We sell automation to small workshops that load machines and sort parts by hand today, and our customers want to rearrange or extend their robots themselves. We need a light six-axis robot arm for a bench, built from modules and able to work beside people.

1. Payload 3 kg, its centre of mass up to 100 mm beyond the tool face.
2. With the tool pointing straight down, it reaches 0.7 m from the shoulder axis.
3. Base and shoulder turn at 120°/s, the other four axes at 180°/s.
4. Every axis turns at least 240° each way from its middle.
5. One person exchanges any module on site with hand tools in 15 minutes, without rewiring. No cable runs outside the arm.
6. It holds its position when power fails.
7. People work next to it without a fence, so it must notice contact.
8. Our control box has a 1000 W supply and gives 48 V DC, 15 A lasting and 30 A peak, a data bus and two 24 V stop channels. Its cables end in a size 3A heavy-duty plug and an 8-pole M12 plug.
9. The bench has four M8 threads in a rectangle of 100 by 180 mm, and two 6 mm dowel holes 180 mm apart, midway between them. The foot has 250 mm square.
10. At most 35 kg in all, so that two people can set it up.
11. Workshop air up to 40 °C, IP54 once a tool adapter is on. We design the adapter later; it needs power and data at the tool face.
12. Gears last 10 000 running hours.
13. 150 arms a year, at a works cost of 12 000 euros each.
14. We are a machine shop. There is no budget for tools that only pay back over thousands of parts, and one fitter builds the arms.

# The design

**What the shoulder has to hold**

The worst load is the arm stretched out level. I want some bend left in the elbow at 0.7 m, so I put 382 mm between shoulder and elbow axes and 440 mm from there to the wrist. That gives 822 mm to the wrist axis, and 878 mm to the tool face when everything is in line.

With small drives of about 2.7 kg, the moments about the shoulder are 0.2 (elbow link) + 1.2 + 1.1 (drives 3 and 4 with their couplings) + 0.6 (forearm) + 2.2 + 2.2 (drives 5 and 6) + 2.9 (load at 978 mm) = 10.4 kg·m, or 102 N·m. The same sum about the elbow axis gives 43 N·m. Axis 4 holds under 9 N·m with the wrist bent square, axes 5 and 6 less. Axis 1 is vertical and only accelerates.

**Two drives, not one and not six**

If all six drives were large, the four outer ones would add 2.4 kg each. The shoulder would then hold about 159 N·m, and the arm would weigh about 38 kg. If all were small, the shoulder would have 50 N·m for 102. A third size for the wrist would save weight but add another set of parts at 150 arms a year. So two large drives carry base and shoulder, and four small ones do the rest.

Each drive has a frameless motor, a strain wave gear of 120 to 1 and a crossed roller bearing. At 70% efficiency the large motor gives 1.38 × 120 × 0.7 = 115 N·m lasting, the small one 0.6 × 120 × 0.7 = 50. A ratio of 100 would give 97 and 42 N·m, both too little. At 180°/s the small motor turns at 3600 rpm.

| Axis | Holds | Lasting | Gear's peak |
|---|---|---|---|
| 1 | 0 | 115 N·m | 217 N·m |
| 2 | 102 | 115 | 217 |
| 3 | 43 | 50 | 70 |
| 4 to 6 | 9 or less | 50 | 70 |

At full stretch, axis 3 has 27 N·m left to accelerate with. Tilted by 217 N·m, the large output bearing sees 2 × 217 / 0.0742 = 5.8 kN, and the arm's weight adds about 0.2, against a rating of 24.3 kN. Spring-applied brakes sit on the motor shafts: 1.5 × 120 = 180 N·m at the large outputs and 0.6 × 120 = 72 at the small ones.

**How the chain turns its corners**

An in-line drive would need an angle bracket at nearly every axis. I put the input port on the drive's side and the output on its end, so each drive turns the chain by 90° itself. Large drives alone would stand 73 + 83 = 156 mm apart, so the reach comes from two links: a mitred elbow with a Ø90 tube, and a straight forearm with a Ø70 tube. Drive 3 is a small drive with a large coupling on its port, which saves an adapter.

**A coupling with two screws**

Eight bolted flanges with eight screws each would mean 64 screws, some of them in corners. Instead both faces have a tapered rim, Ø100 or Ø72, and a two-part clamp ring with two M4 screws draws them together on 15° flanks. The halves leave 1.6 mm between them, so the screws load the flanks and not each other.

The worst place is the base, with 239 N·m at peak. That pulls on the rim with 239 000 / (π × 48²) = 33 N/mm. Screws at 3 kN press it with about 77 N/mm. At a friction of 0.15, that carries 77 × 2π × 48 × 0.15 × 0.038 = some 130 N·m of twist. Twist reaches 217 N·m at most, so a Ø5 pin at 42 mm takes the other 87 N·m or so, about 2 kN. If the ring were loose, the pin alone would see 5.2 kN and 263 MPa, so tightening matters. Customers do that themselves, so the pin is hardened, as a soft one could yield, and a torque key comes with the arm. For 3 kN it is set to 0.2 × 3000 N × 0.004 m = 2.4 N·m, where 0.2 is the usual allowance for friction. Hardening doesn't help the aluminium round the pin, which a loose ring would load with 5200 / (5 × 5) = 208 MPa on average; that seat is to be tested. The pin also allows one orientation only, and it lands before the contacts do.

Round inserts in the coupling carry power and data. The output face of drive 6 is the same coupling, so the tool adapter gets both.

**Leads through the middle**

A slip ring for 15 A won't fit the small drive's Ø8 bore, and 240° doesn't call for one. Three leads lie loose in the hollow output tube, tied to a bridge at the board and held in a rubber grip at the output. They twist over about 142 mm in a large drive and 122 mm in a small one. The controller limits each axis to ±270° at most; there are no hard stops.

**Made without tools**

Die casting would suit the 900 housings a year if there were money for dies. There isn't, so housings are turned and milled from 6061-T6 billet. Ports, retainers and brake seats are turned and milled in the same alloy; caps and the elbow are milled. Hubs and gear cases are 7075-T6, because torque goes through short threads there; the drives' output flanges are of the same alloy. Motor shafts and output tubes are turned stainless steel with ground bearing seats. The drives' thin plates and cap discs are laser-cut stainless sheet. Each clamp ring is machined whole and slit into a matched pair.

The links are drawn tubes bonded to turned or milled ends, far less cutting than from solid. The upper tube's thinner lap is 1.6 mm thick, and 217 N·m gives about 22 MPa there.

The base is a wedge of milled plates screwed together, with a laser-cut cover at 45° for the connectors. With the arm stretched forward and still, the tipping moment about the foot's front edge is 102 + 22 = 124 N·m. Carried by the rear bolts alone, 142 mm away, that is 437 N each. At axis 2's peak it is 217 + 22 = 239 N·m, or 842 N each.

One board serves all six drives: motor bridge, brake switches and a read head on each face, one for the motor and one for the output. It reads torque from the motor current. A torque sensor in each joint would notice lighter contact. I left them out to save cost, which was wrong with people beside the arm. Gears, motors, bearings, brakes, encoder rings, seals and contacts are bought.

**Building and opening a drive**

The fitter bonds the stator, fits the front motor bearing, then guides the shaft in from the rear and closes it with the brake seat. He meshes the gear on the bench in its own case, where he can see it, and pushes the whole over the wave generator. Retainer and output flange follow, then brake, heat sinks and board from the rear, then port and cap. Four screws open the cap for service. They don't hold the brake seat, so opening it leaves the axis's zero alone. A Ø3 pin laid in the grooves of housing and flange finds that zero again.

**Check against the brief**

1. Payload: open until the torque sensors are chosen. Without them the drives' ratings carry it, 102 of 115 N·m and 43 of 50 with the load 100 mm out. The sensors will add to the 102 and the 43, so both must be summed again with them, here and for the gear life. Holding that for long at 40 °C is to be tested.
2. Reach: met, 822 mm to the wrist axis with the tool down.
3. Speed: 120 and 180°/s by rating; to be tested under load.
4. Range: met at ±270° on axes 1, 4, 5 and 6. Missed on axes 2 and 3, though their drives turn as far: about 130° from upright, drive 3 meets the bench, and folded back by about 160°, the forearm meets drive 2. So the controller stops axis 2 at ±125° and axis 3 at ±155°. Those two limits alone aren't enough: with axis 2 leaning 75°, drive 5 meets the bench when axis 3 is only about 65° from straight. So the controller must also keep the links off each other, the base and the bench in every pose. A cure would take a taller base and a forearm that passes beside drive 2, so I ask the buyer: are these angles enough? The model that follows lets every axis turn ±270°, and has neither these limits nor that cure. The leads' life under that twist is to be tested.
5. Exchange: two screws a coupling and no outside cable; the 15 minutes are to be tested.
6. Holding: met, 180 and 72 N·m of brake against 102 and 43.
7. Contact: missed for light touches, which gear friction hides from a current reading. So each drive must get a torque sensor at its output, which adds length, weight and cost; then the forces on a struck or pinched hand must be measured.
8. Supply: lifting on axes 2 and 3 at full speed takes (214 + 135) / 0.7 = 499 W, 10.4 A before winding losses. Connectors match, and one lead takes the bus and both stop channels to every board; winding losses, stopping and the peak are to be tested.
9. Bench: met, a 200 mm square foot on the given holes.
10. Mass: met by estimate at 28 kg; adding up the modules gives about a kilogram more. That leaves 35 − 29 = 6 kg for the six torque sensors.
11. IP54 and 40 °C: to be tested. I estimate the boards at 80 °C in that heat.
12. Gear life: met only with a limit on mean speed, which the controller has yet to get. Without it, an arm that always works at full stretch and load, at a mean motor speed of 2000 rpm, would get 10 000 × (87/102)³ = 6200 h on axis 2 and 10 000 × (31/43)³ = 3700 h on axis 3. No limit is needed where the cubic mean torque stays under 81 and 25 N·m: even always at full speed, 2400 and 3600 rpm, the gears then get 10 000 × (87/81)³ × 2000 / 2400 = 10 300 h and 10 000 × (31/25)³ × 2000 / 3600 = 10 600 h. A bigger gear would enlarge all four small drives for the sake of one. Instead, wherever the cubic mean torque T is above those figures, the controller holds the mean motor speed to 2000 × (87/T)³ rpm on axis 2 and 2000 × (31/T)³ on axis 3, which costs cycle time. At full stretch and load that is 1240 and 750 rpm, and less once acceleration and the torque sensors add to T. It brings both gears back to some 10 000 h: 6200 × 2000 / 1240 and 3700 × 2000 / 750.
13. Cost: not costed; bought parts and shop hours must be summed against the 12 000 euros before release. Two drive sizes and one board serve it; the torque sensors will add to it.
14. Shop: met for tools, no piece that we make needs a casting or moulding tool. Whether one fitter can build 150 arms a year, with 900 drives, isn't shown: his hours must be timed on the first drives.

**The arm can't feel a light touch yet**

The model that follows still lacks the torque sensors. They hold up release, as does the buyer's answer on the angles of axes 2 and 3, and without them no arm goes to a bench where people work.

design.py (build123d, millimetres) builds the pieces and their assembly, and ends with product, the parts list, where each made piece names the folder of its shop programs. Its other words: bodies: what moves as one, the first standing still; joins: how the copies of a body hold; joints: a tree, each at 0 in the pose drawn; couples: gears, screws, belts and cables; cables: drawn only; order: each copy with the way it comes from, and how far; show: about six seconds of the product at work; stands: false if it is held, hung or bolted down; mounted: what a wall, door or bench holds; yearly: how many are made in a year; spec: the ratings, loads, sizes and flows of such a product; drives: what moves each axis; tools: tool points with their payload; tolerances: datums, sizes and fits that matter, by piece. Part 1 of 4:

FILE: design.py
"""Six-axis arm: a wedge base, two large and four small drive modules, two links and eight clamp rings."""
import math
from collections import defaultdict
from functools import cache

from build123d import *


# ---- The arm ----
PORT_HEIGHT = 132  # base port above the table
CORNER = 68  # elbow link: input face to the tube's axis
UPPER_ARM = 310  # elbow link: corner to output face
FOREARM = 320  # straight link, face to face
POSE = (-50.2, 75.4, 135.4, 19, 94, -109)  # each axis, counted from home
HOME = (0, 180, 180, 180, 180, 0)  # where each output's pin stands when the arm is straight up
AXIS_RANGE = 270  # no stops: the controller holds it, ends axes 2 and 3 sooner, and keeps the links off each other and the base
RING_TURNS = (0, 157, 172, 67, 80, 128, 55, 157)  # where the lugs of each clamp ring stand
PAYLOAD_KG = 3

# ---- Fits and threads ----
SLIP = 0.02  # off the radius of a spigot
BOND = 0.025  # glue line of a machined seat
PRESS = 0.02  # off the width of a pin's hole or a keyway
BEARING_PRESS = 0.005  # on the radius of a bearing's tight seat
LOCATE = 0.005  # off the radius of a pilot that lines up motor and gear
DOWEL, DOWEL_DEPTH = (6, 12), 5  # clocks ports and the elbow's flange; how far it is pressed in
EDGE = 0.4  # broken edge
LEAD = 0.7  # lead-in
PITCH = {2.5: 0.45, 3: 0.5, 4: 0.7, 5: 0.8, 6: 1, 8: 1.25}
CLEARANCE = {2.5: 2.9, 3: 3.4, 4: 4.5, 5: 5.5, 6: 6.6, 8: 9}
COUNTERBORE = {2.5: 5, 3: 6, 4: 7.5, 5: 9.5, 6: 11}
HEAD = {2.5: (4.5, 2), 3: (5.5, 2.5), 4: (7, 3), 5: (8.5, 4), 6: (10, 5), 8: (13, 6)}  # ISO 4762: diameter, key
SMALL_SCREW = (2.5, 8)  # inserts, boards, caps and rotor plates

# ---- The coupling: z = 0 where the faces meet, the next module lies at +z ----
RING_WIDTH = 18
RING_SPLIT = 0.8  # each half stops short of the middle, so that the screws draw the flanks tight
RING_SCREW = (4, 14)
LUG_HEIGHT, LUG_LENGTH, LUG_BLEND = 2.5, 7, 3.5
FLANK_ANGLE = 15
RIM_THICKNESS, RIM_HEIGHT = 3.5, 4  # the tapered flange under the ring
RIM_ROOM, NECK_ROOM = 0.9, 0.9  # ring clear of rim and neck
SHOULDER = 9.3  # face to the shoulder beside the ring
FLANGE_THICKNESS = 12
SPIGOT_R, SPIGOT_HEIGHT = 22, 5
INSERT_R, INSERT_THICKNESS = 20, 6
PLUG_SEAT, SOCKET_SEAT = -2, 11.5  # ledges of the two contact inserts
INSERT_SCREW_R, INSERT_SCREW_ANGLE, INSERT_GRIP = 16.5, 60, 3.3
INSERT_FIT, INSERT_PILOT = 0.05, 4  # off the radius of both inserts; depth of the bore that centres the socket
INSERT_KEY, INSERT_KEY_ANGLE = (3, 3), 120  # diameter and length of the peg on each insert's back, which lets it seat one way only
POWER_CONTACT_Y, POWER_CONTACT_D = 10, 8  # 48 V at +y, the return at -y
SIGNAL_BLOCK, SIGNAL_PITCH, SIGNAL_COUNT = (22, 7), (3.5, 3), (5, 2)
CONTACT_HEIGHT = 3
BLOCK_ROOM, BLOCK_LEAD, BLOCK_POCKET = 0.4, 0.5, 2  # round the plug's blocks, the lead-in on both halves, and the depth of the socket's pockets
THROAT_R = 12  # way for the leads
O_RING_CORD, GLAND_DEPTH, GLAND_WIDTH = 1.5, 1.15, 2
PIN_LENGTH, PIN_DEPTH, NOTCH_DEPTH = 10, 5, 5.5  # turned the wrong way, the pin lands before the contacts touch
NOTCH_ROOM = 0.5  # behind the pin, so that a module that is offered tilted doesn't wedge
FLANGE_SCREW_ANGLES = [quarter + step for quarter in (45, 135, 225, 315) for step in (-20, 0, 20)]
HUB_PILOT, HUB_DOWEL_HEIGHT = 4.5, 4  # they centre and clock the output flange

# ---- Drive modules: the axis is z, the output at +z, the input port at -x ----
JOINT_GAP = 1.5  # between housing and output flange
CAP_WALL, CAP_CHAMFER, CAP_SEAM, CAP_FLOOR, CAP_FIT = 2, 10, 0.4, 3, 0.1
CAP_SCREW_INSET, CAP_SCREW_ANGLE, CAP_GRIP = 7, 54, 2.5
CAP_CORD, CAP_GLAND = 1.8, (1.3, 1.35, 2.5)  # the greased O-ring and its groove: how far behind the seam, how deep under the cap's bore, and how wide
PRY_NOTCH = (10, 8, 1.5)  # length, width and depth of the cuts in the seam, where the cap is levered off
MARK_D, MARK_DEPTH = 3, 1.2  # a pin laid in the grooves of housing and output flange gives the axis its zero
FLANGE_MARKS = sorted(set(HOME))  # a groove for each home, so that every axis is mastered with the arm straight up
CAP_LEDGE = 12  # rim that carries the screws
DISC_INSET, DISC_THICKNESS, DISC_RECESS = 11, 0.91, 1
DOT_D, DOT_PITCH, DOT_FREE_R = 2.5, 5.5, 10
SADDLE_GAP = 0.3
PORT_SCREW_ANGLES = range(30, 360, 60)
SEAL_SECTION = 4
SHIM, CUP_ROOM = 0.2, 0.7  # the hub stands back from the flexspline's floor
BEARING_NIP, ROTOR_NIP = 0.2, 0.1  # how far a clamped ring stands out of its seat
RETAINER_GLAND = 1.9  # width of the gland under the retainer
CASE_FLANGE, CASE_RIM, CASE_WALL, CASE_ROOM, SPLINE_PILOT = 8, 1.6, 2.5, 0.15, 2  # the gear case
RETAINER_SCREWS, SPLINE_SCREWS, GENERATOR_SCREWS, PLATE_SCREWS, ROTOR_SCREWS = 12, 16, 4, 4, 3
TUBE_FLANGE, TUBE_PILOT, SHAFT_NOSE, GENERATOR_HUB = 2.5, 4, 3, 4.5
BEARING_LIP, PLATE_SCREW, TUBE_BEARING_SINK = 1.5, (2.5, 5), 3
RELIEF_WIDTH, RELIEF_DEPTH, LOCK_PITCH = 2, 0.8, 1  # lock ring's thread
MOTOR_GAP, MAGNET_OVERHANG, THIN_SHEET = 0.6, 1.5, 1.21
SEAT_THICKNESS, SEAT_PILOT, WASHER_HEIGHT = 4, 3, 1.6
SEAT_DOWEL, SEAT_DOWEL_ANGLE = (3, 8), 160  # clocks the brake seat, and so the read heads
SEAT_SCREW, SINK_GRIP, SINK_SCREW_PITCH = (3, 16), 6, 9  # four of them clamp the heat sinks and the brake seat to the housing
SINK_LENGTH, SINK_X, SINK_LIP, SINK_ROOM = 17, -1, 18.5, 1  # the board's two heat sinks: length, middle, inner edge, and room round the brake
PAD, PAD_GAP = (11, 4), 3.7  # width and thickness of the thermal pads, and the gap that they fill under the board
PADS = {"Bridge": (SINK_LENGTH, SINK_LIP), "Converter": (8, -SINK_LIP - PAD[0])}  # length of each pad, and the y at which it begins
BRAKE_EAR, KEY = 2, (3, 10, 1.8)  # key: square, length, depth in the shaft; DIN 6885
STANDOFF_R, STANDOFF_LENGTH, STANDOFF_AF = 32.5, 22, 5
STUD_RELIEF = (4, 1.5)  # diameter and depth of the holes that clear the standoffs' studs in the small housing
ENCODER_R, ENCODER_THICKNESS, ENCODER_COLLAR = 17, 2.2, 3.5  # nonius rings of 32 pole pairs, on steel hubs
ENCODER_GAP, ENCODER_PLAY = 1.4, 0.3  # from the board: a read head of 0.9 and a feeler of 0.5
ENCODER_STOP_ROOM = 0.2  # the motor ring's stop ends so far inside the tube bearing's rim, and so far behind it when the ring is pushed home
SET_SCREW, FLAT_DEPTH = (2, 3), 0.3  # both rings come off, and go back on their flats
BRIDGE_HEIGHT, BRIDGE_WIDTH, BRIDGE_X, BRIDGE_SCREW = 12, 6, -14, (2.5, 5)  # the leads are tied to it
TIE, TIE_HEAD, TIE_Y, TIE_HOLE = (2.5, 1), (4.7, 5, 3.6), 6, 3
BOARD_R, BOARD_BULGE, BOARD_HOLE_R, BOARD_THICKNESS, BOARD_NOTCH_R = 37, 8, 9.5, 1.6, 4
RISER_X, RISER_Y, RISER_NOTCH = -39.5, (2.2, -1.8), (6, 10)  # where supply and bus come up past the board, and its notch there
SIDE_RISER_R, SIDE_RISER_ANGLE = 36, 66  # the same for the leads of the motor and, opposite, of the brake
MOTOR_BUSH_D, MOTOR_SLIT = 7, 4  # the motor's leads are laid into the brake seat from its edge
# The board's keyed connectors: length, width and height of the socket, and height with the plug in it
CONNECTORS = {"Power": (10.2, 5.2, 10.7, 18.5), "Motor": (12, 5.2, 10.7, 18.5), "Bus in": (12, 2.9, 4.3, 6.3), "Bus out": (10, 2.9, 4.3, 6.3), "Brake": (5.9, 4.5, 6, 8), "Thermistor": (4, 2.9, 4.3, 6.3)}
SOCKET_PINS = {"Power": (2, 5, 1.8), "Motor": (3, 3.5, 1.9)}  # those that go through the board: count, pitch and hole
# All stand on the side that faces the cap: kind, place and turn
BOARD_SOCKETS = {"power in": ("Power", (-31.6, 15.5), 60), "power out": ("Power", (-24.5, 0.9), 0), "bus in": ("Bus in", (-31.5, -17), 0), "bus out": ("Bus out", (-24, -5.5), 0),
                 "motor": ("Motor", (-2, 33), 0), "brake": ("Brake", (3, -32.8), 0), "thermistor": ("Thermistor", (10.7, 25), 0)}
POWER_LEAD_D, BUS_LEAD_D, MOTOR_LEAD_D, THIN_LEAD_D = 2.2, 2.7, 3.4, 1.3
PAIR_AT, BUS_AT = (1.15, -0.9), (0, 1.35)  # where the three loose leads lie in their bundle
LEAD_TURN, ARCH_FOOT = 8.2, 7.3  # radius of the leads' bends, and the height over the board at which they begin
PORT_TURN = 7.3  # radius on which the supply leads turn from the socket's contacts into the channel
GRIP_R, GRIP_THICKNESS, GRIP_SQUEEZE = 14, 5, 0.2  # the lead grip, on its shoulder in the output hub
GRIP_SPREAD, GRIP_ROOM = 1.5, 15  # the bundle opens out so many times to the grip's holes, and has this height to fan out to the contacts
RATIO = 120


class Module:
    """The sizes of one drive. The heights along its axis follow from the stack of parts, from the output face back."""

    def __init_subclass__(s):
        s.R = s.DIAMETER / 2
        s.NECK_R = s.RIM_R - RIM_HEIGHT
        s.FLANGE_BACK = s.OUTPUT - FLANGE_THICKNESS
        s.FRONT = s.FLANGE_BACK - JOINT_GAP
        s.ROLLER_FRONT = s.FRONT - s.RETAINER
        s.ROLLER_BACK = s.ROLLER_FRONT - s.ROLLER[2]
        s.CASE_SEAT, s.CASE_FLOOR, s.CASE_R = s.ROLLER_FRONT - CASE_FLANGE, s.ROLLER_BACK - CASE_WALL, s.ROLLER[1] / 2 + CASE_RIM
        s.CUP_FACE = s.ROLLER_BACK - s.LOCK_RING - 1
        s.HUB_BACK = s.CUP_FACE + SHIM
        s.GRIP_SEAT = s.OUTPUT + PLUG_SEAT - GRIP_ROOM - GRIP_THICKNESS
        s.CUP_FLOOR = s.CUP_FACE - s.CUP_BOSS_THICKNESS
        s.SPLINE_FRONT = s.CUP_FACE - s.CUP_DEPTH
        s.SPLINE_BACK = s.SPLINE_FRONT - s.SPLINE_WIDTH
        s.SHAFT_FACE = s.SPLINE_BACK - GENERATOR_HUB
        s.WEB_FRONT, s.NOSE_BEARING_BACK = s.SHAFT_FACE - BEARING_NIP, s.SHAFT_FACE - s.NOSE_BEARING[2]
        s.WEB_BACK = s.NOSE_BEARING_BACK - BEARING_LIP
        s.LIP_R, s.PLATE_SCREW_R = s.NOSE_BEARING[1] / 2 - BEARING_LIP, s.NOSE_BEARING[1] / 2 + 3
        s.STACK_FRONT = s.WEB_BACK - 1 - s.WINDING
        s.STACK_BACK = s.STACK_FRONT - s.STACK
        s.ROTOR_FRONT, s.ROTOR_BACK = s.STACK_FRONT + MAGNET_OVERHANG, s.STACK_BACK - MAGNET_OVERHANG
        s.STATOR_BORE_R = s.STATOR_R + BOND
        s.TAIL_BEARING_BACK = s.REAR + 1
        s.TAIL_BEARING_FRONT = s.TAIL_BEARING_BACK + s.TAIL_BEARING[2]
        s.SEAT_BACK = s.REAR - SEAT_THICKNESS
        s.KEY_MIDDLE = s.SEAT_BACK - 7
        s.BRAKE_SEAT_R, s.JOURNAL_R = s.TAIL_BEARING[0] / 2 - 0.5, s.TUBE_BEARING[0] / 2
        s.BOARD_FRONT = s.SEAT_BACK - BRAKE_EAR - STANDOFF_LENGTH
        s.BOARD_BACK = s.BOARD_FRONT - BOARD_THICKNESS
        s.SHAFT_END = s.BOARD_FRONT + ENCODER_GAP + ENCODER_THICKNESS + ENCODER_PLAY
        s.TUBE_BEARING_BACK = s.SHAFT_END + TUBE_BEARING_SINK
        s.TUBE_BEARING_FRONT = s.TUBE_BEARING_BACK + s.TUBE_BEARING[2]
        s.TUBE_END = s.BOARD_BACK - ENCODER_GAP - ENCODER_THICKNESS - ENCODER_COLLAR
        s.LEDGE = s.SEAT_BACK - s.PILLAR
        reach, turn = s.REAR_R - CAP_SCREW_INSET, math.radians(CAP_SCREW_ANGLE)
        s.PILLAR_SPOTS = [(x, side * reach * math.sin(turn)) for x in (reach * math.cos(turn), -s.BULGE - reach * math.cos(turn)) for side in (1, -1)]


class LARGE(Module):
    NAME, DIAMETER, INPUT, OUTPUT, SEAM, END = "Large", 116, 83, 73, -49, -108
    REAR_R, BULGE, WAIST = 49, 21, (-2, 27)  # the rear is a stadium, drawn out toward the port
    RING_R, RING_SCREW_R, RIM_R, PIN_R, PIN_D = 60.5, 57.5, 50, 42, 5
    FLANGE_SCREW, FLANGE_SCREW_R, HUB_DOWEL = (4, 16), 36, (5, 10)
    PORT_WAIST, PORT_TIP = (-55, 54.5), (-33, 46.5)  # x and radius of the port's outline
    PORT_SEAT, PORT_SPIGOT_R, PORT_GROOVE, PORT_SCREW, PORT_SCREW_R, PORT_GRIP = -54, 35, 10, (5, 20), 29, 12
    CHANNEL_X, CHANNEL_D, REAR, PILLAR = -53, 11, -54, 40
    RETAINER, RETAINER_R, RETAINER_SCREW, RETAINER_SCREW_R = 9, 55, (4, 20), 50
    ROLLER, ROLLER_PITCH, ROLLER_D = (60, 90, 13), 74.2, 4.9  # crossed roller bearing
    HUB_R, HUB_SHOULDER_R, HUB_HOLLOW_R, LOCK_RING, LOCK_RING_R = 40, 33.5, 19, 5, 36
    SPLINE_R, SPLINE_WIDTH, SPLINE_SCREW, SPLINE_SCREW_R, GEAR_PITCH = 42.5, 10, (4, 16), 37.5, 63.5  # strain wave gear size 25
    SPLINE_PILOT_R, CASE_FOOT = 33.5, 11
    CUP_DEPTH, CUP_BOSS_R, CUP_BOSS_THICKNESS, CUP_BORE_R, CUP_SCREW, CUP_SCREWS, CUP_SCREW_R = 21.8, 20, 5.3, 10, (5, 16), 8, 15
    GENERATOR_SCREW, GENERATOR_SCREW_R, GENERATOR_GRIP, NOSE_R = (3, 14), 14, 8, 10.5
    NOSE_BEARING, TAIL_BEARING, TUBE_BEARING = (35, 47, 7), (25, 37, 7), (15, 21, 4)  # 6807, 6805, 6702
    SHAFT_BORE_R, TUBE_R, TUBE_BORE_R = 9, 8, 6
    STATOR_R, STACK, WINDING, STATOR_GAP_R, ROTOR_BORE_R, ROTOR_SCREW_R = 35, 20, 5, 25.5, 20, 17
    BRAKE_R, BRAKE_LENGTH, SINK_SCREW_Y = 29, 16, 40
    RATED, PEAK, SPEED = 115, 217, 120  # 1.38 N m x 120 x 70%, under the gear's permitted average of 140; the gear's repeated peak


class SMALL(Module):
    NAME, DIAMETER, INPUT, OUTPUT, SEAM, END = "Small", 88, 64, 56, -34, -115
    REAR_R, BULGE, WAIST = 41, 8, (-10, 8)
    RING_R, RING_SCREW_R, RIM_R, PIN_R, PIN_D = 45, 42, 36, 29, 4
    FLANGE_SCREW, FLANGE_SCREW_R, HUB_DOWEL = (3, 14), 26, (3, 8)
    PORT_WAIST, PORT_TIP = (-41, 41.5), (-24, 36)
    PORT_SEAT, PORT_SPIGOT_R, PORT_GROOVE, PORT_SCREW, PORT_SCREW_R, PORT_GRIP = -40, 26, 7, (4, 14), 18, 8
    CHANNEL_X, CHANNEL_D, REAR, PILLAR = -39, 9, -51, 50
    RETAINER, RETAINER_R, RETAINER_SCREW, RETAINER_SCREW_R = 7, 41.5, (3, 16), 37.5
    ROLLER, ROLLER_PITCH, ROLLER_D = (40, 65, 10), 52, 3.8
    HUB_R, HUB_SHOULDER_R, HUB_HOLLOW_R, LOCK_RING, LOCK_RING_R = 29, 23.5, 17, 4.5, 25.5
    SPLINE_R, SPLINE_WIDTH, SPLINE_SCREW, SPLINE_SCREW_R, GEAR_PITCH = 30, 6.5, (3, 12), 27, 43.2  # size 17
    SPLINE_PILOT_R, CASE_FOOT = 24, 9
    CUP_DEPTH, CUP_BOSS_R, CUP_BOSS_THICKNESS, CUP_BORE_R, CUP_SCREW, CUP_SCREWS, CUP_SCREW_R = 20, 13.6, 3.6, 5.5, (4, 12), 6, 9.5
    GENERATOR_SCREW, GENERATOR_SCREW_R, GENERATOR_GRIP, NOSE_R = (2.5, 10), 10, 6, 7.5
    NOSE_BEARING, TAIL_BEARING, TUBE_BEARING = (25, 37, 7), (20, 32, 7), (10, 15, 4)  # 6805, 6804, 6700
    SHAFT_BORE_R, TUBE_R, TUBE_BORE_R = 6.25, 5.5, 4
    STATOR_R, STACK, WINDING, STATOR_GAP_R, ROTOR_BORE_R, ROTOR_SCREW_R = 30, 12, 4.5, 21.5, 16.5, 14
    BRAKE_R, BRAKE_LENGTH, SINK_SCREW_Y = 25, 14, 33.5
    RATED, PEAK, SPEED = 50, 70, 180  # 0.6 N m x 120 x 70%, under the gear's permitted average of 51; the gear's repeated peak


REDUCER_INPUT, REDUCER_CONE = 72, (12, 23)  # the large port on the small drive 3: face to axis, where its cone begins and ends

# ---- Links ----
UPPER_TUBE_R, FORE_TUBE_R, TUBE_WALL = 45, 35, 2
UPPER_FLARE, FORE_FLARE = (10.5, 16), (12, 22)  # where the flare begins and ends, from the coupling face
TUBE_LAP, TUBE_BOND, FLANGE_WALL = 20, 0.1, 2.5  # bonded joints
LAP_WALL, LAP_SKIM = 1.6, 0.3  # the tubes' laps are turned: the wall that is left over a flange, and what comes off for the elbow
LINK_PIN, ELBOW_PIN, LINK_PIN_INSET = (4, 6), (4, 16), 3  # they clock the ends of a link in slots of its tube, on the far side
LINK_FLOOR, LINK_INPUT_FLOOR = 10, 19  # floors of the output and input flanges
ELBOW_END, ELBOW_BORE_R, ELBOW_BORE_FLOOR, ELBOW_MOUTH_R, ELBOW_PILOT = 68, 42, -30, 28, 12
ELBOW_SCREW, ELBOW_SCREW_R, ELBOW_SCREWS, ELBOW_GRIP = (5, 12), 36, 6, 3.8
DOME_HEIGHT, DOME_GRIP = 36, 3.5
DOME_SCREWS = [(0, 51), (0, -51), (65, 24), (65, -24), (-65, 24), (-65, -24)]
DOME_GLAND = (32, 46.5, 2.4)  # distance of the centres, radius and width of the O-ring's groove
ELBOW_GLAND = SHOULDER + 4  # where the groove in the flange's pilot begins
DOME_POCKETS = [(120, 88, 12), (98, 72, 21), (64, 48, 29)]  # length, width, depth
ID_BOARD, ID_BOARD_X, ID_HOLE_Y = (11, 26, 1.6), 19, 10  # the link's memory

# ---- Base ----
BASE_WIDTH, FOOT, FOOT_THICKNESS, FOOT_CORNER = 164, 200, 10, 20
FOOT_BOLT, FOOT_BOLT_PITCH, FOOT_BOLT_X, FOOT_DOWEL_D = (8, 20), (100, 180), -175, 6
UPRIGHT_FRONT, UPRIGHT_THICKNESS, UPRIGHT_TOP, UPRIGHT_CORNER = -93, 12, 193, 3
SIDE_THICKNESS, SIDE_TIP = 12, 3
SLOPE_TOP, COVER_THICKNESS, COVER_END = 177, 3.04, 3.5  # the slope falls at 45 degrees
BASE_SCREW, BASE_GRIP = (5, 16), 4.5
UPRIGHT_SCREW_Y, SIDE_SCREW_STEPS, SIDE_SCREW_SHIFT = (-50, 0, 50), (25, 70, 115), 10
CLEAT, CLEAT_RIDGE = (BASE_WIDTH - 2 * SIDE_THICKNESS - 2 * BOND, 5, 26), 10.5  # length, thickness and width of its leg
CLEAT_SCREW, CLEAT_SCREW_Y, CLEAT_SCREW_H = (4, 12), 18, 21
COVER_SCREW, COVER_SCREW_S, COVER_SCREW_Y = (3, 8), 13, 15
POWER_S, DATA_S, SERVICE_S, EARTH_AT = 147, 175, 203, (190, 28)  # down the slope
POWER_CUTOUT, POWER_SCREW_Y = 22, 15  # the panel cut-out of a heavy-duty connector size 3A
DATA_THREAD, SERVICE_THREAD = 16, 20
POWER_HOUSING, POWER_HOOD, POWER_GLAND = 22, 56, 78  # heights above the cover
DATA_FLANGE, DATA_PLUG = 4, 52
POWER_SCREW, EARTH_SCREW, LUG_THICKNESS = (3, 6), (4, 8), 0.8
STRAP, STRAP_AT = (28, 13, 20, 2), (-202, -150.5, 28.5)  # round the three leads: length and width of its loop, its breadth and thickness

TABLE = FOOT_BOLT[1] - FOOT_THICKNESS  # the table's face; the bolts reach down to z = 0
UPRIGHT_BACK = UPRIGHT_FRONT - UPRIGHT_THICKNESS
FOOT_X = -LARGE.INPUT - FOOT / 2
SIDE_Y = (BASE_WIDTH - SIDE_THICKNESS) / 2
SIDE_LEG = SLOPE_TOP - COVER_THICKNESS * math.sqrt(2) - FOOT_THICKNESS
SLOPE_LENGTH = (SLOPE_TOP - FOOT_THICKNESS) * math.sqrt(2)
PORT_RECESS, PORT_RECESS_D = LARGE.INPUT + FLANGE_THICKNESS + UPRIGHT_FRONT, LARGE.DIAMETER + 0.1
ELBOW_FACE = SHOULDER - CORNER
FLANK_DROP = RIM_HEIGHT * math.tan(math.radians(FLANK_ANGLE))
ELBOW_SOCKET_R = UPPER_TUBE_R - LAP_SKIM + TUBE_BOND
BUNDLE = ((POWER_LEAD_D, "red plastic", *PAIR_AT), (POWER_LEAD_D, "black plastic", -PAIR_AT[0], PAIR_AT[1]), (BUS_LEAD_D, "green plastic", *BUS_AT))
CONTACT_YS = (POWER_CONTACT_Y, -POWER_CONTACT_Y, 0)  # where each of the three ends on an insert

UP, DOWN = (Align.CENTER, Align.CENTER, Align.MIN), (Align.CENTER, Align.CENTER, Align.MAX)
FLIP = Rot(180, 0, 0)
SIDE_ON = Rot(0, -90, 0)  # turns a module so that its port faces the coupling before it


# ---- Sketches and features that many pieces share ----
def circle_of(radius, angles):
    return [(radius * math.cos(math.radians(a)), radius * math.sin(math.radians(a))) for a in angles]


def spaced(radius, count, start=0):
    return circle_of(radius, [start + k * 360 / count for k in range(count)])


def seats(spots, z, flip=False):
    """Places at height z that look up, or down if flipped."""
    return [Pos(x, y, z) * (FLIP if flip else Rot()) for x, y in spots]


def chamfered(corners):
    """Points of an outline whose corners are (r, z) or (r, z, chamfer)."""
    points = []
    for k, (r, z, *size) in enumerate(corners):
        if not size:
            points.append((r, z))
        for other in (corners[k - 1], corners[(k + 1) % len(corners)]) if size else ():
            share = size[0] / math.dist((r, z), other[:2])
            points.append((r + (other[0] - r) * share, z + (other[1] - z) * share))
    return points


def section(corners):
    """Half section of a turned piece."""
    with BuildSketch(Plane.XZ) as sketch:
        with BuildLine():
            Polyline(chamfered(corners), close=True)
        make_face()
    return sketch.sketch


def ring_section(inner, outer, low, high, edge=EDGE):
    return section([(r, z, edge) if edge else (r, z) for r, z in ((inner, low), (outer, low), (outer, high), (inner, high))])


def stadium(radius, bulge, z):
    with BuildSketch(Plane.XY.offset(z)) as sketch:
        with Locations((-bulge / 2, 0)):
            SlotCenterToCenter(bulge, 2 * radius)
    return sketch.sketch


def tap_depths(d, engaged):
    """Depth of the thread and of the core hole for a screw that goes in so far."""
    thread = math.ceil(2 * (engaged + 1.5 * PITCH[d])) / 2
    return thread, math.ceil(2 * (thread + 1.5 * PITCH[d])) / 2


def tapped(d, engaged):
    thread, core = tap_depths(d, engaged)
    Cylinder(d / 2, thread, align=DOWN, mode=Mode.SUBTRACT)
    Cylinder((d - PITCH[d]) / 2, core, align=DOWN, mode=Mode.SUBTRACT)


def bored(d, depth):
    Cylinder(d / 2, depth, align=DOWN, mode=Mode.SUBTRACT)


def screw_seat(d, grip, room):
    """Clearance hole under the place where a head bears, and its counterbore above it."""
    Cylinder(CLEARANCE[d] / 2, grip, align=DOWN, mode=Mode.SUBTRACT)
    Cylinder(COUNTERBORE[d] / 2, room, align=UP, mode=Mode.SUBTRACT)


def inner_ring_r(bearing):
    return round(bearing[0] / 2 + 0.16 * (bearing[1] - bearing[0]), 1)


INSERT_SPOTS = spaced(INSERT_SCREW_R, 2, INSERT_SCREW_ANGLE)
INSERT_KEY_SPOT = circle_of(INSERT_SCREW_R, [INSERT_KEY_ANGLE])
KEY_HOLE = (INSERT_KEY[0] + 2 * INSERT_FIT, INSERT_KEY[1] + 0.5)
ID_SPOTS = [(ID_BOARD_X, y) for y in (-ID_HOLE_Y, ID_HOLE_Y)]
STANDOFF_SPOTS = spaced(STANDOFF_R, 3)
MOTOR_RISER, BRAKE_RISER = circle_of(SIDE_RISER_R, (SIDE_RISER_ANGLE, -SIDE_RISER_ANGLE))


# ---- Couplings ----
def male_corners(c):
    """The output side of a coupling, from the throat over spigot and tapered rim to the neck's end."""
    return [(THROAT_R, PLUG_SEAT, EDGE), (INSERT_R, PLUG_SEAT), (INSERT_R, SPIGOT_HEIGHT, EDGE), (SPIGOT_R - SLIP, SPIGOT_HEIGHT, LEAD), (SPIGOT_R - SLIP, 0),
            (c.RIM_R, 0, EDGE), (c.RIM_R, -RIM_THICKNESS), (c.NECK_R, -RIM_THICKNESS - FLANK_DROP), (c.NECK_R, -SHOULDER)]


def female_corners(c):
    """The input side, with the socket insert's pilot at its bottom and the O-ring's gland in its mouth."""
    gland, pilot = SPIGOT_R + GLAND_DEPTH, SOCKET_SEAT - INSERT_PILOT
    return [(THROAT_R, SOCKET_SEAT, EDGE), (INSERT_R, SOCKET_SEAT), (INSERT_R, pilot, EDGE), (SPIGOT_R, pilot), (SPIGOT_R, GLAND_WIDTH), (gland, GLAND_WIDTH), (gland, 0, EDGE),
            (c.RIM_R, 0, EDGE), (c.RIM_R, RIM_THICKNESS), (c.NECK_R, RIM_THICKNESS + FLANK_DROP), (c.NECK_R, SHOULDER)]


def pin_notch(c):
    with BuildSketch() as notch:
        SlotCenterPoint((c.RIM_R, 0), (c.PIN_R - NOTCH_ROOM, 0), c.PIN_D + 2 * SLIP)
    return notch.sketch


def dowel_slot(s):
    """Two centres and a width. It is radial, so that the dowel clocks the flange and only the pilot centres it."""
    return (-s.FLANGE_SCREW_R - 0.5, 0), (0.5 - s.FLANGE_SCREW_R, 0), s.HUB_DOWEL[0] + PRESS


def dowel_depth(s):
    return s.HUB_DOWEL[1] - HUB_DOWEL_HEIGHT + 1


def mark_spots(s, angles=(0,)):
    return circle_of(s.R - MARK_DEPTH + MARK_D / 2, angles)


def slot_between(a, b, width, z=0):
    with BuildSketch(Plane.XY.offset(z)) as slot:
        SlotCenterPoint((Vector(a) + Vector(b)) / 2, b, width)
    return slot.sketch


def pin_and_socket_holes(c):
    with Locations(*seats([(c.PIN_R, 0)], 0, flip=True)):
        bored(c.PIN_D - PRESS, PIN_DEPTH + 1)
    with Locations(*seats(INSERT_SPOTS, SOCKET_SEAT, flip=True)):
        tapped(SMALL_SCREW[0], SMALL_SCREW[1] - INSERT_GRIP)
    with Locations(*seats(INSERT_KEY_SPOT, SOCKET_SEAT, flip=True)):
        bored(*KEY_HOLE)


def lug_blend(c):
    """Centre of the hollow between a lug and the ring, and where it meets the ring."""
    y, far = LUG_LENGTH + LUG_BLEND, c.RING_R + LUG_BLEND
    x = math.sqrt(far ** 2 - y ** 2)
    return (x, y), (x * c.RING_R / far, y * c.RING_R / far)


def clamp_half(c):
    """Half a clamp ring. Two alike make a ring: each has a screw's seat in one lug and its thread in the other."""
    bore, bottom, slope = c.NECK_R + NECK_ROOM, c.RIM_R + RIM_ROOM, FLANK_DROP / RIM_HEIGHT
    wide, narrow, half = RIM_THICKNESS + (c.RIM_R - bore) * slope, RIM_THICKNESS - RIM_ROOM * slope, RING_WIDTH / 2
    centre, touch = lug_blend(c)
    with BuildPart() as ring:
        with BuildSketch():
            with BuildLine():
                Polyline((0, 0), (c.RING_R + LUG_HEIGHT, 0), (c.RING_R + LUG_HEIGHT, centre[1] - 1), touch, close=True)
            make_face()
            with Locations(centre):
                Circle(LUG_BLEND, mode=Mode.SUBTRACT)
            mirror(about=Plane.YZ)
            Circle(c.RING_R)
        extrude(amount=half, both=True)
        split(bisect_by=Plane.XZ.offset(-RING_SPLIT), keep=Keep.BOTTOM)
        revolve(section([(0, -half), (bore + EDGE, -half), (bore, EDGE - half), (bore, -wide), (bottom, -narrow), (bottom, narrow), (bore, wide), (bore, half - EDGE), (bore + EDGE, half), (0, half)]), Axis.Z, mode=Mode.SUBTRACT)
        for x, d in ((c.RING_SCREW_R, CLEARANCE[RING_SCREW[0]]), (-c.RING_SCREW_R, RING_SCREW[0])):
            with Locations(Pos(x, LUG_LENGTH, 0) * Rot(-90, 0, 0)):
                bored(d, LUG_LENGTH)
                Cylinder(COUNTERBORE[RING_SCREW[0]] / 2, c.RING_R, align=UP, mode=Mode.SUBTRACT)
    return ring.part


def output_flange(s):
    with BuildPart() as flange:
        recess, gland = HUB_PILOT + 0.5 - FLANGE_THICKNESS, SPIGOT_R + GLAND_DEPTH
        revolve(section([*male_corners(s), (s.R, -SHOULDER, EDGE), (s.R, -FLANGE_THICKNESS, EDGE), (gland, -FLANGE_THICKNESS, EDGE), (gland, GLAND_WIDTH - FLANGE_THICKNESS),
                         (SPIGOT_R, GLAND_WIDTH - FLANGE_THICKNESS), (SPIGOT_R, recess), (THROAT_R, recess, EDGE)]), Axis.Z)
        extrude(pin_notch(s), -NOTCH_DEPTH, mode=Mode.SUBTRACT)
        d = s.FLANGE_SCREW[0]
        with Locations(*seats(circle_of(s.FLANGE_SCREW_R, FLANGE_SCREW_ANGLES), -d - 0.5)):
            screw_seat(d, FLANGE_THICKNESS, d + 0.5)
        with Locations(*seats(INSERT_SPOTS, PLUG_SEAT)):
            bored(SMALL_SCREW[0], FLANGE_THICKNESS)
        with Locations(*seats(INSERT_KEY_SPOT, PLUG_SEAT)):
            bored(*KEY_HOLE)
        extrude(slot_between(*dowel_slot(s), -FLANGE_THICKNESS), HUB_DOWEL_HEIGHT + 0.5, mode=Mode.SUBTRACT)
        with Locations(*seats(mark_spots(s, FLANGE_MARKS), 0)):
            bored(MARK_D, FLANGE_THICKNESS)
    return flange.part


# ---- Drive modules ----
def waist_outline(s, share, grow):
    """Between the stadium at the rear (share 0) and the circle at the gear end (1): four arcs that meet without a kink."""
    blend = share * share * (3 - 2 * share)
    r, bulge = s.REAR_R + (s.R - s.REAR_R) * blend + grow, s.BULGE * (1 - blend)
    lean = blend * math.asin(s.BULGE / 2 / s.R)
    x, y, crown = r * math.sin(lean), r * math.cos(lean), r + bulge / 2 * math.tan(lean / 2)
    with BuildSketch(Plane.XY.offset(s.WAIST[0] + share * (s.WAIST[1] - s.WAIST[0]))) as outline:
        with BuildLine():
            for way, near, far in ((1, x, -bulge - x), (-1, -bulge - x, x)):
                ThreePointArc((near, -way * y), (r if way > 0 else -bulge - r, 0), (near, way * y))
                if share:
                    ThreePointArc((near, way * y), (-bulge / 2, way * crown), (far, way * y))
                else:
                    Line((near, way * y), (far, way * y))
        make_face()
    return outline.sketch


@cache
def drive_skin(s, rear, front, grow=0):
    outlines = [waist_outline(s, k / 8, grow) for k in range(9)]
    with BuildPart() as skin:
        loft(outlines)
        extrude(outlines[0], s.WAIST[0] - rear, dir=(0, 0, -1))
        extrude(outlines[-1], front - s.WAIST[1], dir=(0, 0, 1))
    return skin.part


def housing_bore(s):
    """From the output end: retainer, gear case, the bore that centres the circular spline, the web with the motor's bearing, stator."""
    step, floor, bearing, winding = s.CASE_R + CASE_ROOM, s.CASE_FLOOR - CASE_ROOM, s.NOSE_BEARING[1] / 2, s.STATOR_R - 1
    gland, ledge = s.SPLINE_R - SLIP + GLAND_DEPTH, s.CASE_FLOOR - CASE_ROOM - GLAND_WIDTH
    return [(0, s.FRONT), (s.RETAINER_R + EDGE, s.FRONT), (s.RETAINER_R, s.FRONT - EDGE), (s.RETAINER_R, s.CASE_SEAT), (step, s.CASE_SEAT, 0.3), (step, floor), (gland, floor, 0.2), (gland, ledge),
            (s.SPLINE_R, ledge, 0.3), (s.SPLINE_R, s.WEB_FRONT), (bearing, s.WEB_FRONT, EDGE), (bearing, s.NOSE_BEARING_BACK), (s.LIP_R, s.NOSE_BEARING_BACK), (s.LIP_R, s.WEB_BACK, EDGE),
            (winding, s.WEB_BACK), (winding, s.STACK_FRONT), (s.STATOR_BORE_R, s.STACK_FRONT), (s.STATOR_BORE_R, s.REAR + LEAD), (s.STATOR_BORE_R + LEAD, s.REAR), (0, s.REAR)]


def retainer_spots(s):
    return spaced(s.RETAINER_SCREW_R, RETAINER_SCREWS, 180 / RETAINER_SCREWS)


def spline_spots(s):
    return spaced(s.SPLINE_SCREW_R, SPLINE_SCREWS, 180 / SPLINE_SCREWS)


def plate_spots(s):
    return spaced(s.PLATE_SCREW_R, PLATE_SCREWS, 180 / PLATE_SCREWS)


def retainer_grip(s):
    return s.RETAINER - s.RETAINER_SCREW[0] - 0.5


def retainer_engaged(s):
    return s.RETAINER_SCREW[1] - retainer_grip(s) - CASE_FLANGE


def gland_top(s):
    return s.SEAM - CAP_GLAND[0]


def pry_notches(s):
    """Two centres and a width each; they reach in to the spigot."""
    length, width, _ = PRY_NOTCH
    y = s.REAR_R - CAP_WALL + width / 2
    return [(((width - length - s.BULGE) / 2, side * y), ((length - width - s.BULGE) / 2, side * y), width) for side in (1, -1)]


def seat_screw_spots(s):
    return [(SINK_X + i * SINK_SCREW_PITCH / 2, j * s.SINK_SCREW_Y) for j in (1, -1) for i in (1, -1)]


def seat_dowel_spot(s, out=0):
    return circle_of(out - s.CHANNEL_X, [SEAT_DOWEL_ANGLE])[0]


def stud_reliefs(s):
    """Where the standoffs' studs come through the brake seat onto the housing. In the large drive they end over the stator's bore."""
    return spaced(STANDOFF_R + 0.5, 3) if STANDOFF_R > s.STATOR_BORE_R else []


PLATE_ENGAGED = PLATE_SCREW[1] - THIN_SHEET - BEARING_NIP
SEAT_ENGAGED, SEAT_DOWEL_HOLE = SEAT_SCREW[1] - SINK_GRIP - SEAT_THICKNESS, SEAT_DOWEL[1] - SEAT_THICKNESS + 1
PILLAR_STUD = 10


def housing(s):
    spigot = s.REAR_R - CAP_WALL
    with BuildPart() as body:
        add(drive_skin(s, s.SEAM, s.FRONT))
        chamfer(body.faces().sort_by(Axis.Z)[-1].edges(), EDGE)
        extrude(stadium(spigot - CAP_FIT, s.BULGE, s.SEAM), s.REAR - s.SEAM)
        chamfer(body.faces().sort_by(Axis.Z)[0].edges(), EDGE)
        extrude(stadium(s.REAR_R, s.BULGE, gland_top(s)) - stadium(spigot - CAP_GLAND[1], s.BULGE, gland_top(s)), -CAP_GLAND[2], mode=Mode.SUBTRACT)
        for notch in pry_notches(s):
            extrude(slot_between(*notch, s.SEAM), PRY_NOTCH[2], mode=Mode.SUBTRACT)
        revolve(section(housing_bore(s)), Axis.Z, mode=Mode.SUBTRACT)
        with Locations(*seats(mark_spots(s), s.FRONT)):
            bored(MARK_D, MARK_D)
        with Locations(*seats(retainer_spots(s), s.CASE_SEAT)):
            tapped(s.RETAINER_SCREW[0], retainer_engaged(s))
        with Locations(*seats(plate_spots(s), s.WEB_FRONT)):
            tapped(PLATE_SCREW[0], PLATE_ENGAGED)
        with Locations(*seats(s.PILLAR_SPOTS, s.REAR, flip=True)):
            tapped(SMALL_SCREW[0], PILLAR_STUD - SEAT_THICKNESS)
        with Locations(*seats(seat_screw_spots(s), s.REAR, flip=True)):
            tapped(SEAT_SCREW[0], SEAT_ENGAGED)
        with Locations(*seats([seat_dowel_spot(s)], s.REAR, flip=True)):
            bored(SEAT_DOWEL[0] - PRESS, SEAT_DOWEL_HOLE)
        for relief in seats(stud_reliefs(s), s.REAR, flip=True):
            with Locations(relief):
                bored(*STUD_RELIEF)
        with Locations(*seats([(s.CHANNEL_X, 0)], s.REAR, flip=True)):  # channel for the leads
            bored(s.CHANNEL_D, -s.REAR)
        port = Pos(s.PORT_SEAT, 0, 0) * SIDE_ON
        with Locations(port):
            Cylinder(s.PORT_SPIGOT_R, s.R, align=UP, mode=Mode.SUBTRACT)
        with Locations(*[port * at for at in seats(circle_of(s.PORT_SCREW_R, PORT_SCREW_ANGLES), 0)]):
            tapped(s.PORT_SCREW[0], s.PORT_SCREW[1] - s.PORT_GRIP)
        with Locations(port * Pos(s.PORT_SCREW_R, 0, 0)):
            bored(DOWEL[0] - PRESS, DOWEL_DEPTH + 1)
    return body.part


def port_groove_floor(s, reach):
    return reach - s.REAR_R - s.BULGE - 2 * SADDLE_GAP


def port_slot_floor(s, reach):
    return reach + s.CHANNEL_X - s.CHANNEL_D / 2 - 2


def port_outline(s, c, reach):
    """Half section of a port whose face lies reach from the axis of drive s, with coupling c."""
    waist, tip = ((r, reach + x) for x, r in (s.PORT_WAIST, s.PORT_TIP))
    start = (c.R - 1, SHOULDER) if s is c else (s.R - 1.5, REDUCER_CONE[1])
    cone = [] if s is c else [(c.R - 1, SHOULDER), (c.R - 1, REDUCER_CONE[0])]
    skirt, seat = s.PORT_SPIGOT_R + s.PORT_GROOVE, reach + s.PORT_SEAT
    with BuildSketch(Plane.XZ) as outline:
        with BuildLine():
            Polyline(chamfered([tip, (skirt, tip[1]), (skirt, seat), (THROAT_R, seat, EDGE), *female_corners(c), *cone, start]))
            ThreePointArc(start, waist, tip)
        make_face()
    return outline.sketch


def input_port(s, c, reach):
    """A saddle on the housing's side. Its spigot carries; the skirt only closes the outline."""
    seat, spigot = reach + s.PORT_SEAT, s.PORT_SPIGOT_R - SLIP
    with BuildPart() as port:
        revolve(port_outline(s, c, reach), Axis.Z)
        add(Pos(0, 0, reach) * SIDE_ON * drive_skin(s, s.END, s.OUTPUT, SADDLE_GAP), mode=Mode.SUBTRACT)
        with Locations((0, 0, port_groove_floor(s, reach))):
            Cylinder(s.PORT_SPIGOT_R + s.PORT_GROOVE, reach, align=UP, mode=Mode.SUBTRACT)
        revolve(section([(THROAT_R, port_groove_floor(s, reach)), (spigot, port_groove_floor(s, reach)), (spigot, seat, EDGE), (THROAT_R, seat, EDGE)]), Axis.Z)
        with BuildSketch(Plane.XY.offset(port_slot_floor(s, reach))):  # the leads turn into the channel here
            with Locations((spigot / 2, 0)):
                SlotCenterToCenter(spigot, s.CHANNEL_D - 1)
        extrude(amount=reach, mode=Mode.SUBTRACT)
        with Locations(*seats(circle_of(s.PORT_SCREW_R, PORT_SCREW_ANGLES), seat - s.PORT_GRIP, flip=True)):
            screw_seat(s.PORT_SCREW[0], s.PORT_GRIP, seat)
        with Locations((-s.PORT_SCREW_R, 0, seat)):
            bored(DOWEL[0] + PRESS, DOWEL[1] - DOWEL_DEPTH + 1)
        pin_and_socket_holes(c)
    return port.part


def rear_cap(s):
    mouth = s.SEAM - CAP_SEAM
    with BuildPart() as cap:
        extrude(stadium(s.REAR_R, s.BULGE, s.END), mouth - s.END)
        chamfer(cap.faces().sort_by(Axis.Z)[0].edges(), CAP_CHAMFER)
        extrude(stadium(s.REAR_R - CAP_WALL, s.BULGE, s.LEDGE), mouth - s.LEDGE, mode=Mode.SUBTRACT)
        chamfer(cap.faces().sort_by(Axis.Z)[-1].inner_wires()[0].edges(), LEAD)
        extrude(stadium(s.REAR_R - CAP_LEDGE, s.BULGE, s.END + CAP_FLOOR), s.LEDGE - s.END, mode=Mode.SUBTRACT)
        extrude(stadium(s.REAR_R - DISC_INSET, s.BULGE, s.END), DISC_RECESS, mode=Mode.SUBTRACT)
        with Locations(*seats(s.PILLAR_SPOTS, s.LEDGE - CAP_GRIP, flip=True)):
            screw_seat(SMALL_SCREW[0], CAP_GRIP, s.LEDGE - s.END)
    return cap.part


def disc_r(s):
    return s.REAR_R - DISC_INSET - 0.2


def disc_dots(s):
    """Rows of holes that follow the outline, round a plain middle."""
    dots, r = [], disc_r(s) - 3.5
    while r > DOT_FREE_R - s.BULGE / 2:
        row = stadium(r, s.BULGE, 0).wire()
        count = 2 * round(row.length / DOT_PITCH / 2)
        dots += [(p.X + s.BULGE / 2, p.Y) for p in (row @ (k / count) for k in range(count))]
        r -= DOT_PITCH
    return [p for p in dots if math.hypot(*p) > DOT_FREE_R]


def cap_disc(s):
    dots = disc_dots(s)
    with BuildPart() as disc:
        with BuildSketch():
            SlotCenterToCenter(s.BULGE, 2 * disc_r(s))
            with Locations(*dots):
                Circle(DOT_D / 2, mode=Mode.SUBTRACT)
        extrude(amount=DISC_THICKNESS)
    return disc.part


def bearing_retainer(s):
    lip, seal, step = s.HUB_R + 0.5, s.HUB_R + SEAL_SECTION, s.RETAINER - SEAL_SECTION
    with BuildPart() as retainer:
        revolve(section([(lip, 0, EDGE), (s.RETAINER_R - 0.1, 0, LEAD), (s.RETAINER_R - 0.1, s.RETAINER, EDGE), (seal, s.RETAINER, EDGE), (seal, step), (lip, step)]), Axis.Z)
        with Locations(*seats(retainer_spots(s), retainer_grip(s))):
            screw_seat(s.RETAINER_SCREW[0], s.RETAINER, s.RETAINER)
    return retainer.part

def gear_case(s):
    """Holds the output bearing and the circular spline. The cup is meshed in it on the bench, in view, and the whole then goes over the wave generator."""
    top, roller, sleeve, flange = s.ROLLER_FRONT - BEARING_NIP, s.ROLLER[1] / 2, s.SPLINE_R - SLIP, s.RETAINER_R - CASE_ROOM
    gland, ledge, hollow, foot = roller + RETAINER_GLAND, s.ROLLER_FRONT - GLAND_DEPTH, s.SPLINE_R - CASE_WALL, s.SPLINE_FRONT + s.CASE_FOOT
    with BuildPart() as case:
        revolve(section([(gland, top), (gland, ledge), (roller, ledge, 0.3), (roller, s.ROLLER_BACK), (hollow, s.ROLLER_BACK, 0.3), (hollow, foot), (s.SPLINE_PILOT_R, foot, LEAD),
                         (s.SPLINE_PILOT_R, s.SPLINE_FRONT, EDGE), (sleeve, s.SPLINE_FRONT, LEAD), (sleeve, s.CASE_FLOOR), (s.CASE_R, s.CASE_FLOOR, EDGE), (s.CASE_R, s.CASE_SEAT),
                         (flange, s.CASE_SEAT, LEAD), (flange, top, EDGE)]), Axis.Z)
        with Locations(*seats(retainer_spots(s), top)):
            bored(CLEARANCE[s.RETAINER_SCREW[0]], CASE_FLANGE)
        with Locations(*seats(spline_spots(s), s.SPLINE_FRONT, flip=True)):
            tapped(s.SPLINE_SCREW[0], s.SPLINE_SCREW[1] - s.SPLINE_WIDTH)
    return case.part


def bearing_plate(s):
    """Clamps the motor's fixed bearing, which takes the wave generator's thrust both ways."""
    with BuildPart() as plate:
        with BuildSketch():
            Circle(s.PLATE_SCREW_R + 2.7)
            Circle(s.LIP_R, mode=Mode.SUBTRACT)
            with Locations(*plate_spots(s)):
                Circle(CLEARANCE[PLATE_SCREW[0]] / 2, mode=Mode.SUBTRACT)
        extrude(amount=THIN_SHEET)
    return plate.part


def cup_engaged(s):
    return s.CUP_SCREW[1] - TUBE_FLANGE - s.CUP_BOSS_THICKNESS - SHIM


def output_hub(s):
    """The lead grip lies on the floor of its hollow, onto which the twisting leads pull it."""
    journal, relief, top, mouth = s.ROLLER[0] / 2, s.ROLLER_BACK - 0.2, s.FLANGE_BACK + HUB_PILOT, s.GRIP_SEAT + GRIP_THICKNESS + LEAD
    with BuildPart() as hub:
        revolve(section([(s.CUP_BORE_R, s.HUB_BACK, EDGE), (s.CUP_BOSS_R, s.HUB_BACK), (s.CUP_BOSS_R, s.HUB_BACK + CUP_ROOM), (journal, s.HUB_BACK + CUP_ROOM, LEAD),
                         (journal, relief), (journal - RELIEF_DEPTH, relief), (journal - RELIEF_DEPTH, relief + RELIEF_WIDTH),
                         (journal, relief + RELIEF_WIDTH), (journal, s.ROLLER_FRONT), (s.HUB_SHOULDER_R, s.ROLLER_FRONT), (s.HUB_SHOULDER_R, s.ROLLER_FRONT + 1), (s.HUB_R, s.ROLLER_FRONT + 1, EDGE),
                         (s.HUB_R, s.FLANGE_BACK, LEAD), (SPIGOT_R - SLIP, s.FLANGE_BACK), (SPIGOT_R - SLIP, top, LEAD), (s.HUB_HOLLOW_R, top, EDGE),
                         (s.HUB_HOLLOW_R, mouth), (GRIP_R, mouth, LEAD), (GRIP_R, s.GRIP_SEAT), (s.CUP_BORE_R, s.GRIP_SEAT, EDGE)]), Axis.Z)
        with Locations(*seats(circle_of(s.FLANGE_SCREW_R, FLANGE_SCREW_ANGLES), s.FLANGE_BACK)):
            bored(s.FLANGE_SCREW[0], s.FLANGE_BACK - s.ROLLER_FRONT)
        with Locations(*seats(spaced(s.CUP_SCREW_R, s.CUP_SCREWS), s.HUB_BACK, flip=True)):
            tapped(s.CUP_SCREW[0], cup_engaged(s))
        with Locations((-s.FLANGE_SCREW_R, 0, s.FLANGE_BACK)):
            bored(s.HUB_DOWEL[0] - PRESS, dowel_depth(s))
    return hub.part


SPANNER_HOLE_D = 2.5


def spanner_spots(s):
    return spaced((s.ROLLER[0] / 2 + s.LOCK_RING_R) / 2, 2)


def lock_ring(s):
    with BuildPart() as ring:
        revolve(ring_section(s.ROLLER[0] / 2, s.LOCK_RING_R, 0, s.LOCK_RING), Axis.Z)
        with Locations(*spanner_spots(s)):
            Hole(SPANNER_HOLE_D / 2)
    return ring.part


def set_screw_flat(r, end):
    """On the +x side of a shaft of radius r, from its end on."""
    with Locations((r - FLAT_DEPTH, 0, end)):
        Box(r, 2 * r, ENCODER_COLLAR, align=(Align.MIN, Align.CENTER, Align.MIN), mode=Mode.SUBTRACT)


def output_tube(s):
    """Clamps the flexspline, centres it on the hub, shields the leads from the motor shaft and carries the output's encoder ring. It slides in its bearing."""
    journal, pilot, shoulder, top, back = s.JOURNAL_R - LOCATE, s.CUP_BORE_R - LOCATE, s.TUBE_BEARING_FRONT + 1, s.HUB_BACK + TUBE_PILOT, s.CUP_FLOOR - TUBE_FLANGE
    with BuildPart() as tube:
        revolve(section([(s.TUBE_BORE_R, s.TUBE_END, 0.3), (journal, s.TUBE_END, 0.3), (journal, shoulder), (s.TUBE_R, shoulder), (s.TUBE_R, back), (s.CUP_BOSS_R, back, EDGE),
                         (s.CUP_BOSS_R, s.CUP_FLOOR, EDGE), (pilot, s.CUP_FLOOR), (pilot, top, EDGE), (s.TUBE_BORE_R, top, EDGE)]), Axis.Z)
        with Locations(*seats(spaced(s.CUP_SCREW_R, s.CUP_SCREWS), s.CUP_FLOOR)):
            bored(CLEARANCE[s.CUP_SCREW[0]], TUBE_FLANGE)
        set_screw_flat(s.JOURNAL_R, s.TUBE_END)
    return tube.part


def tail_shoulder_r(s):
    return inner_ring_r(s.TAIL_BEARING) - 0.5


def motor_shaft(s):
    nose, tail, seat, collar = s.NOSE_BEARING[0] / 2 + BEARING_PRESS, s.TAIL_BEARING[0] / 2 + BEARING_PRESS, s.ROTOR_BORE_R - BOND, s.ROTOR_BORE_R + 2
    shoulder, step, collar_front = inner_ring_r(s.NOSE_BEARING) - 0.3, s.ROTOR_BACK + ROTOR_NIP, s.WEB_BACK - 1
    pilot, end, mouth, pocket = s.NOSE_R - LOCATE, s.BRAKE_SEAT_R - SLIP, s.TUBE_BEARING[1] / 2 + 0.1, s.TUBE_BEARING[1] / 2 - BEARING_PRESS
    with BuildPart() as shaft:
        revolve(section([(s.SHAFT_BORE_R, s.SHAFT_FACE + SHAFT_NOSE, 0.3), (pilot, s.SHAFT_FACE + SHAFT_NOSE, EDGE), (pilot, s.SHAFT_FACE), (nose, s.SHAFT_FACE, EDGE),
                         (nose, s.NOSE_BEARING_BACK), (shoulder, s.NOSE_BEARING_BACK), (shoulder, collar_front), (collar, collar_front, EDGE), (collar, s.ROTOR_FRONT, EDGE), (seat, s.ROTOR_FRONT),
                         (seat, step, EDGE), (tail_shoulder_r(s), step), (tail_shoulder_r(s), s.TAIL_BEARING_FRONT), (tail, s.TAIL_BEARING_FRONT), (tail, s.REAR), (end, s.REAR - 1),
                         (end, s.SHAFT_END, 0.3), (mouth, s.SHAFT_END, 0.3), (mouth, s.TUBE_BEARING_BACK - 0.5), (pocket, s.TUBE_BEARING_BACK),
                         (pocket, s.TUBE_BEARING_FRONT), (s.SHAFT_BORE_R, s.TUBE_BEARING_FRONT)]), Axis.Z)
        set_screw_flat(s.BRAKE_SEAT_R, s.SHAFT_END)
        with Locations(*seats(spaced(s.GENERATOR_SCREW_R, GENERATOR_SCREWS), s.SHAFT_FACE)):
            tapped(s.GENERATOR_SCREW[0], s.GENERATOR_SCREW[1] - s.GENERATOR_GRIP)
        with Locations(*seats(spaced(s.ROTOR_SCREW_R, ROTOR_SCREWS), step, flip=True)):
            tapped(SMALL_SCREW[0], SMALL_SCREW[1] - THIN_SHEET - ROTOR_NIP)
        with BuildSketch(Plane((s.BRAKE_SEAT_R - KEY[2], 0, s.KEY_MIDDLE), x_dir=(0, 0, 1), z_dir=(1, 0, 0))):
            SlotOverall(KEY[1], KEY[0] - PRESS)
        extrude(amount=KEY[0], mode=Mode.SUBTRACT)
    return shaft.part


def rotor_plate_radii(s):
    return tail_shoulder_r(s) + 0.3, s.STATOR_GAP_R - 2


def rotor_plate(s):
    inner, outer = rotor_plate_radii(s)
    with BuildPart() as plate:
        with BuildSketch():
            Circle(outer)
            Circle(inner, mode=Mode.SUBTRACT)
            with Locations(*spaced(s.ROTOR_SCREW_R, ROTOR_SCREWS)):
                Circle(CLEARANCE[SMALL_SCREW[0]] / 2, mode=Mode.SUBTRACT)
        extrude(amount=THIN_SHEET)
    return plate.part


def channel_slot(s):
    """The way through the brake seat for the leads from the port: two centres and a width."""
    return (s.CHANNEL_X, 0), (s.CHANNEL_X + 3, 0), s.CHANNEL_D


def motor_slit(s):
    """The same for the motor's leads, from their bush to the edge."""
    return *(circle_of(r, [-SIDE_RISER_ANGLE])[0] for r in (s.STATOR_R - 2.5, s.REAR_R)), MOTOR_SLIT


def seat_dowel_slot(s):
    """The same for the dowel. It is radial, so that only the pilot centres the seat."""
    return seat_dowel_spot(s, -0.5), seat_dowel_spot(s, 0.5), SEAT_DOWEL[0] + PRESS


def seat_radii(s):
    """Outline, pilot, boss, bearing seat and lip of the brake seat."""
    bearing = s.TAIL_BEARING[1] / 2
    return s.REAR_R - CAP_WALL - 0.5, s.STATOR_BORE_R - LOCATE, bearing + 3.5, bearing, bearing - 3


def seat_boss(s):
    _, pilot, boss, _, _ = seat_radii(s)
    return [(0, s.REAR), (pilot, s.REAR), (pilot, s.REAR + SEAT_PILOT, EDGE), (boss, s.REAR + SEAT_PILOT), (boss, s.TAIL_BEARING_FRONT), (0, s.TAIL_BEARING_FRONT)]


def seat_bore(s):
    (*_, bearing, lip), washer = seat_radii(s), s.TAIL_BEARING_BACK - WASHER_HEIGHT
    return [(0, s.SEAT_BACK), (lip, s.SEAT_BACK), (lip, washer), (bearing, washer), (bearing, s.TAIL_BEARING_FRONT - EDGE), (bearing + EDGE, s.TAIL_BEARING_FRONT), (0, s.TAIL_BEARING_FRONT)]


def brake_seat(s):
    with BuildPart() as seat:
        extrude(stadium(seat_radii(s)[0], s.BULGE, s.SEAT_BACK), SEAT_THICKNESS)
        revolve(section(seat_boss(s)), Axis.Z)
        revolve(section(seat_bore(s)), Axis.Z, mode=Mode.SUBTRACT)
        with Locations(*s.PILLAR_SPOTS):
            Hole(CLEARANCE[SMALL_SCREW[0]] / 2, -s.END)
        with Locations(*seat_screw_spots(s)):
            Hole(CLEARANCE[SEAT_SCREW[0]] / 2, -s.END)
        with Locations(*STANDOFF_SPOTS):
            Hole(SMALL_SCREW[0] / 2, -s.END)
        with Locations(motor_slit(s)[0]):
            Hole(MOTOR_BUSH_D / 2, -s.END)
        for way in (channel_slot(s), motor_slit(s), seat_dowel_slot(s)):
            extrude(slot_between(*way), s.END, mode=Mode.SUBTRACT)
    return seat.part


SINK_HEIGHT, SINK_END = BRAKE_EAR + STANDOFF_LENGTH - PAD_GAP, SINK_X - SINK_LENGTH / 2


def sink_outline(s):
    """(y, z) from the drive's axis and the brake seat: a post beside the brake, and a shelf over it."""
    inner, outer, under = s.BRAKE_R + 2 * SINK_ROOM, seat_radii(s)[0] - SINK_ROOM, s.BRAKE_LENGTH + SINK_ROOM
    return [(inner, 0), (outer, 0), (outer, SINK_HEIGHT), (SINK_LIP, SINK_HEIGHT), (SINK_LIP, under), (inner, under)]


def sink_spots(s):
    return [(x - SINK_X, y) for x, y in seat_screw_spots(s)[:2]]
